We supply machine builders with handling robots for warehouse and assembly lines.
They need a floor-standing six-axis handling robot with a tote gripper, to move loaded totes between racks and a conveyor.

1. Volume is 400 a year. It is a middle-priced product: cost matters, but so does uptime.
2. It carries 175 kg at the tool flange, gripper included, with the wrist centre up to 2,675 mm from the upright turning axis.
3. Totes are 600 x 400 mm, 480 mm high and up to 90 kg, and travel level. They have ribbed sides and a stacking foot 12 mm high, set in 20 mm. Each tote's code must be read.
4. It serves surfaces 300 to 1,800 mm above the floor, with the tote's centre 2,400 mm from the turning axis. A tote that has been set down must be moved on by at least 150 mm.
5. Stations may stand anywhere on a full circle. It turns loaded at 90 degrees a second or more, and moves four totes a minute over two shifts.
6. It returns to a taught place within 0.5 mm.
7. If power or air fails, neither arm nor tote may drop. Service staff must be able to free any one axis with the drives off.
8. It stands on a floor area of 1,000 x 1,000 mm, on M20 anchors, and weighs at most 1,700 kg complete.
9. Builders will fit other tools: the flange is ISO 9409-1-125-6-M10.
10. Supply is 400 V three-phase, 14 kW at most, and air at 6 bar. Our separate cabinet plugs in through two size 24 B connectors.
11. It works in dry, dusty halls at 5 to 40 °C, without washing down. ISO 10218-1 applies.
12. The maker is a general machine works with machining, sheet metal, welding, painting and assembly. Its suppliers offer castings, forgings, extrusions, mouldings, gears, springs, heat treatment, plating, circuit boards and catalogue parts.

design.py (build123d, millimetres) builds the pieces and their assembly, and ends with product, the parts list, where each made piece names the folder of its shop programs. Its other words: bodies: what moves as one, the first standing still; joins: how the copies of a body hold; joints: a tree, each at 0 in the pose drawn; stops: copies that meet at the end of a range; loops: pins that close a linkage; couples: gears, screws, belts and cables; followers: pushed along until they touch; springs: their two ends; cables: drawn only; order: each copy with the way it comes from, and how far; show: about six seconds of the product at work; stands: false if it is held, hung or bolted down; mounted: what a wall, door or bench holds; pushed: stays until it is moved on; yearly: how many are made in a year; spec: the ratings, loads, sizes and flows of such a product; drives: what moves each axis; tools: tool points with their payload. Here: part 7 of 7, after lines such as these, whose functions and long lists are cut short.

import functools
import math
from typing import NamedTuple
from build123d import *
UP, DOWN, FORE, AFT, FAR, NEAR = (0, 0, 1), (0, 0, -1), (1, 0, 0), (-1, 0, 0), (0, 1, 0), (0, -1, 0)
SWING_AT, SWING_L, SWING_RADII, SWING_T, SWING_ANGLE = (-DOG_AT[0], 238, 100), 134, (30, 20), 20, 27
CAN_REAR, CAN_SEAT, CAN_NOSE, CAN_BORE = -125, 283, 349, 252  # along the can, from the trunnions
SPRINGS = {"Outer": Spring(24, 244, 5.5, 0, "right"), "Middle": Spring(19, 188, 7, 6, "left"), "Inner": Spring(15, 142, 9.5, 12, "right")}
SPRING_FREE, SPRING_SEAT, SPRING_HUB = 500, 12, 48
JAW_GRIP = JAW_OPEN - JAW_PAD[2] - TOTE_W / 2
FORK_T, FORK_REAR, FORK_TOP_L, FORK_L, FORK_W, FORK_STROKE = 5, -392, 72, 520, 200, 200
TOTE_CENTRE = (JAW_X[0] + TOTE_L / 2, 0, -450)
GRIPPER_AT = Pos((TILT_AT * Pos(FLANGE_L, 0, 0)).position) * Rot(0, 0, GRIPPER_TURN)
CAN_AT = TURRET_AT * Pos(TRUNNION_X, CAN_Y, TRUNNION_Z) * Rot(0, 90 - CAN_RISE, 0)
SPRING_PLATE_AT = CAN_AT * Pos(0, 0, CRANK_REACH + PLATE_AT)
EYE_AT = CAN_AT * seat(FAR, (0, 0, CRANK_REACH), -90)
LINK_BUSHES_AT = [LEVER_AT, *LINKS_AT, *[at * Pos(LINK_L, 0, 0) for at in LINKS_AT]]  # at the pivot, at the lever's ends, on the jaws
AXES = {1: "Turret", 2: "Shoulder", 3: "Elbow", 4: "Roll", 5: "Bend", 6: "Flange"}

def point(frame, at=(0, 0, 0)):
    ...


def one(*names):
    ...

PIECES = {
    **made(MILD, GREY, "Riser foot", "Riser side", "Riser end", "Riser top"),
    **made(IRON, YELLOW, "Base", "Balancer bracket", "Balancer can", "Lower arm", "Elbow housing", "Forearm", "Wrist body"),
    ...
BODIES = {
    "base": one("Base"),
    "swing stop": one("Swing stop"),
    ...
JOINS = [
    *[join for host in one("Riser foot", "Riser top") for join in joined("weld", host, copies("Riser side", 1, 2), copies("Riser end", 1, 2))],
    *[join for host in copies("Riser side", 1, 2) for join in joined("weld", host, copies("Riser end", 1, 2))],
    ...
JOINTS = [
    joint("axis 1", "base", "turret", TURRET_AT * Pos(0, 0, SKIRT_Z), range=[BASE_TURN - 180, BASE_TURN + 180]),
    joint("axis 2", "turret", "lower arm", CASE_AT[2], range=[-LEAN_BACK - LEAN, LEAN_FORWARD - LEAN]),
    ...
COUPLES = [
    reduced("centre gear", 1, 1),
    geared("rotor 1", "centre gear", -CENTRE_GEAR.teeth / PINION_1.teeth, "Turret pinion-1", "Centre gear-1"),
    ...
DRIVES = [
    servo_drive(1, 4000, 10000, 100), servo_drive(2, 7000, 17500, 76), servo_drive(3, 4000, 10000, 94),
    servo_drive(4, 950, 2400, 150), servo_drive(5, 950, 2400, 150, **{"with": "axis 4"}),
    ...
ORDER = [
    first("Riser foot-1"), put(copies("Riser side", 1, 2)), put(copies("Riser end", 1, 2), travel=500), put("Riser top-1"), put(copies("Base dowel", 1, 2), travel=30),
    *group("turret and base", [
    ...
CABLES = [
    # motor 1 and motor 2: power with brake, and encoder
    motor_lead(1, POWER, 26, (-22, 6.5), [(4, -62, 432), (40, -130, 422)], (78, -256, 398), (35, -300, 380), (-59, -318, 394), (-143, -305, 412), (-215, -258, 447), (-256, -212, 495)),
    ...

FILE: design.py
product = {
    "name": "Six-axis handling robot with tote gripper",
    "yearly": 400,
    "pieces": PIECES,
    "bodies": BODIES,
    "joins": JOINS,
    "joints": JOINTS,
    "stops": [{"joint": "swing stop", "at": at, "between": ["Swing stop-1", f"Crush ring-{k}"]} for k, at in ((1, 0), (2, 2 * SWING_ANGLE))],
    "followers": [{"joint": "swing stop", "between": one("Swing stop", "Turret"), "pushed": True}],
    "loops": [{"between": ["balancer rod", "lower arm"], "at": point(EYE_AT), "axis": list(FAR)},
              *[{"between": [f"{name} link", f"{name} jaw"], "at": point(at), "axis": list(UP)} for name, at in zip(("near", "far"), LINK_BUSHES_AT[3:])]],
    "couples": COUPLES,
    "springs": [{"copy": f"{name} spring-1", "from": ["balancer rod", point(SPRING_PLATE_AT, (0, 0, SPRING_SEAT + spring.step))], "to": ["balancer can", point(CAN_AT, (0, 0, CAN_SEAT + spring.step))]}
                for name, spring in SPRINGS.items()],
    "drives": DRIVES,
    "tools": [{"on": "Tool flange-1", "at": point(GRIPPER_AT, TOTE_CENTRE), "payload_kg": 90}],
    "cables": CABLES,
    "order": ORDER,
    "show": [
        {"move": {"near jaw": JAW_GRIP}, "seconds": 0.4},
        {"move": {"axis 2": -22, "axis 3": 10, "axis 5": 12}, "seconds": 0.9},
        {"move": {"axis 1": -95, "axis 2": 18, "axis 3": 4, "axis 4": 8, "axis 5": -22, "axis 6": -70}, "seconds": 1.6},
        {"move": {"axis 4": 0, "axis 2": 26, "axis 3": 2, "axis 5": -28}, "seconds": 0.7},
        {"move": {"near jaw": 0}, "seconds": 0.4},
        {"move": {"fork": FORK_STROKE}, "seconds": 0.5},
        {"move": {"fork": 0, **{f"axis {n}": 0 for n in AXES}}, "seconds": 1.6},
    ],
    "stands": False,
    "mounted": ["Riser foot-1"],  # by eight M20 floor anchors, which belong to the building
    "spec": {"grams": 1450000, "volts": 400, "watts": 14000, "mates": [["Tool flange-1", "PCD 125"]]},
}
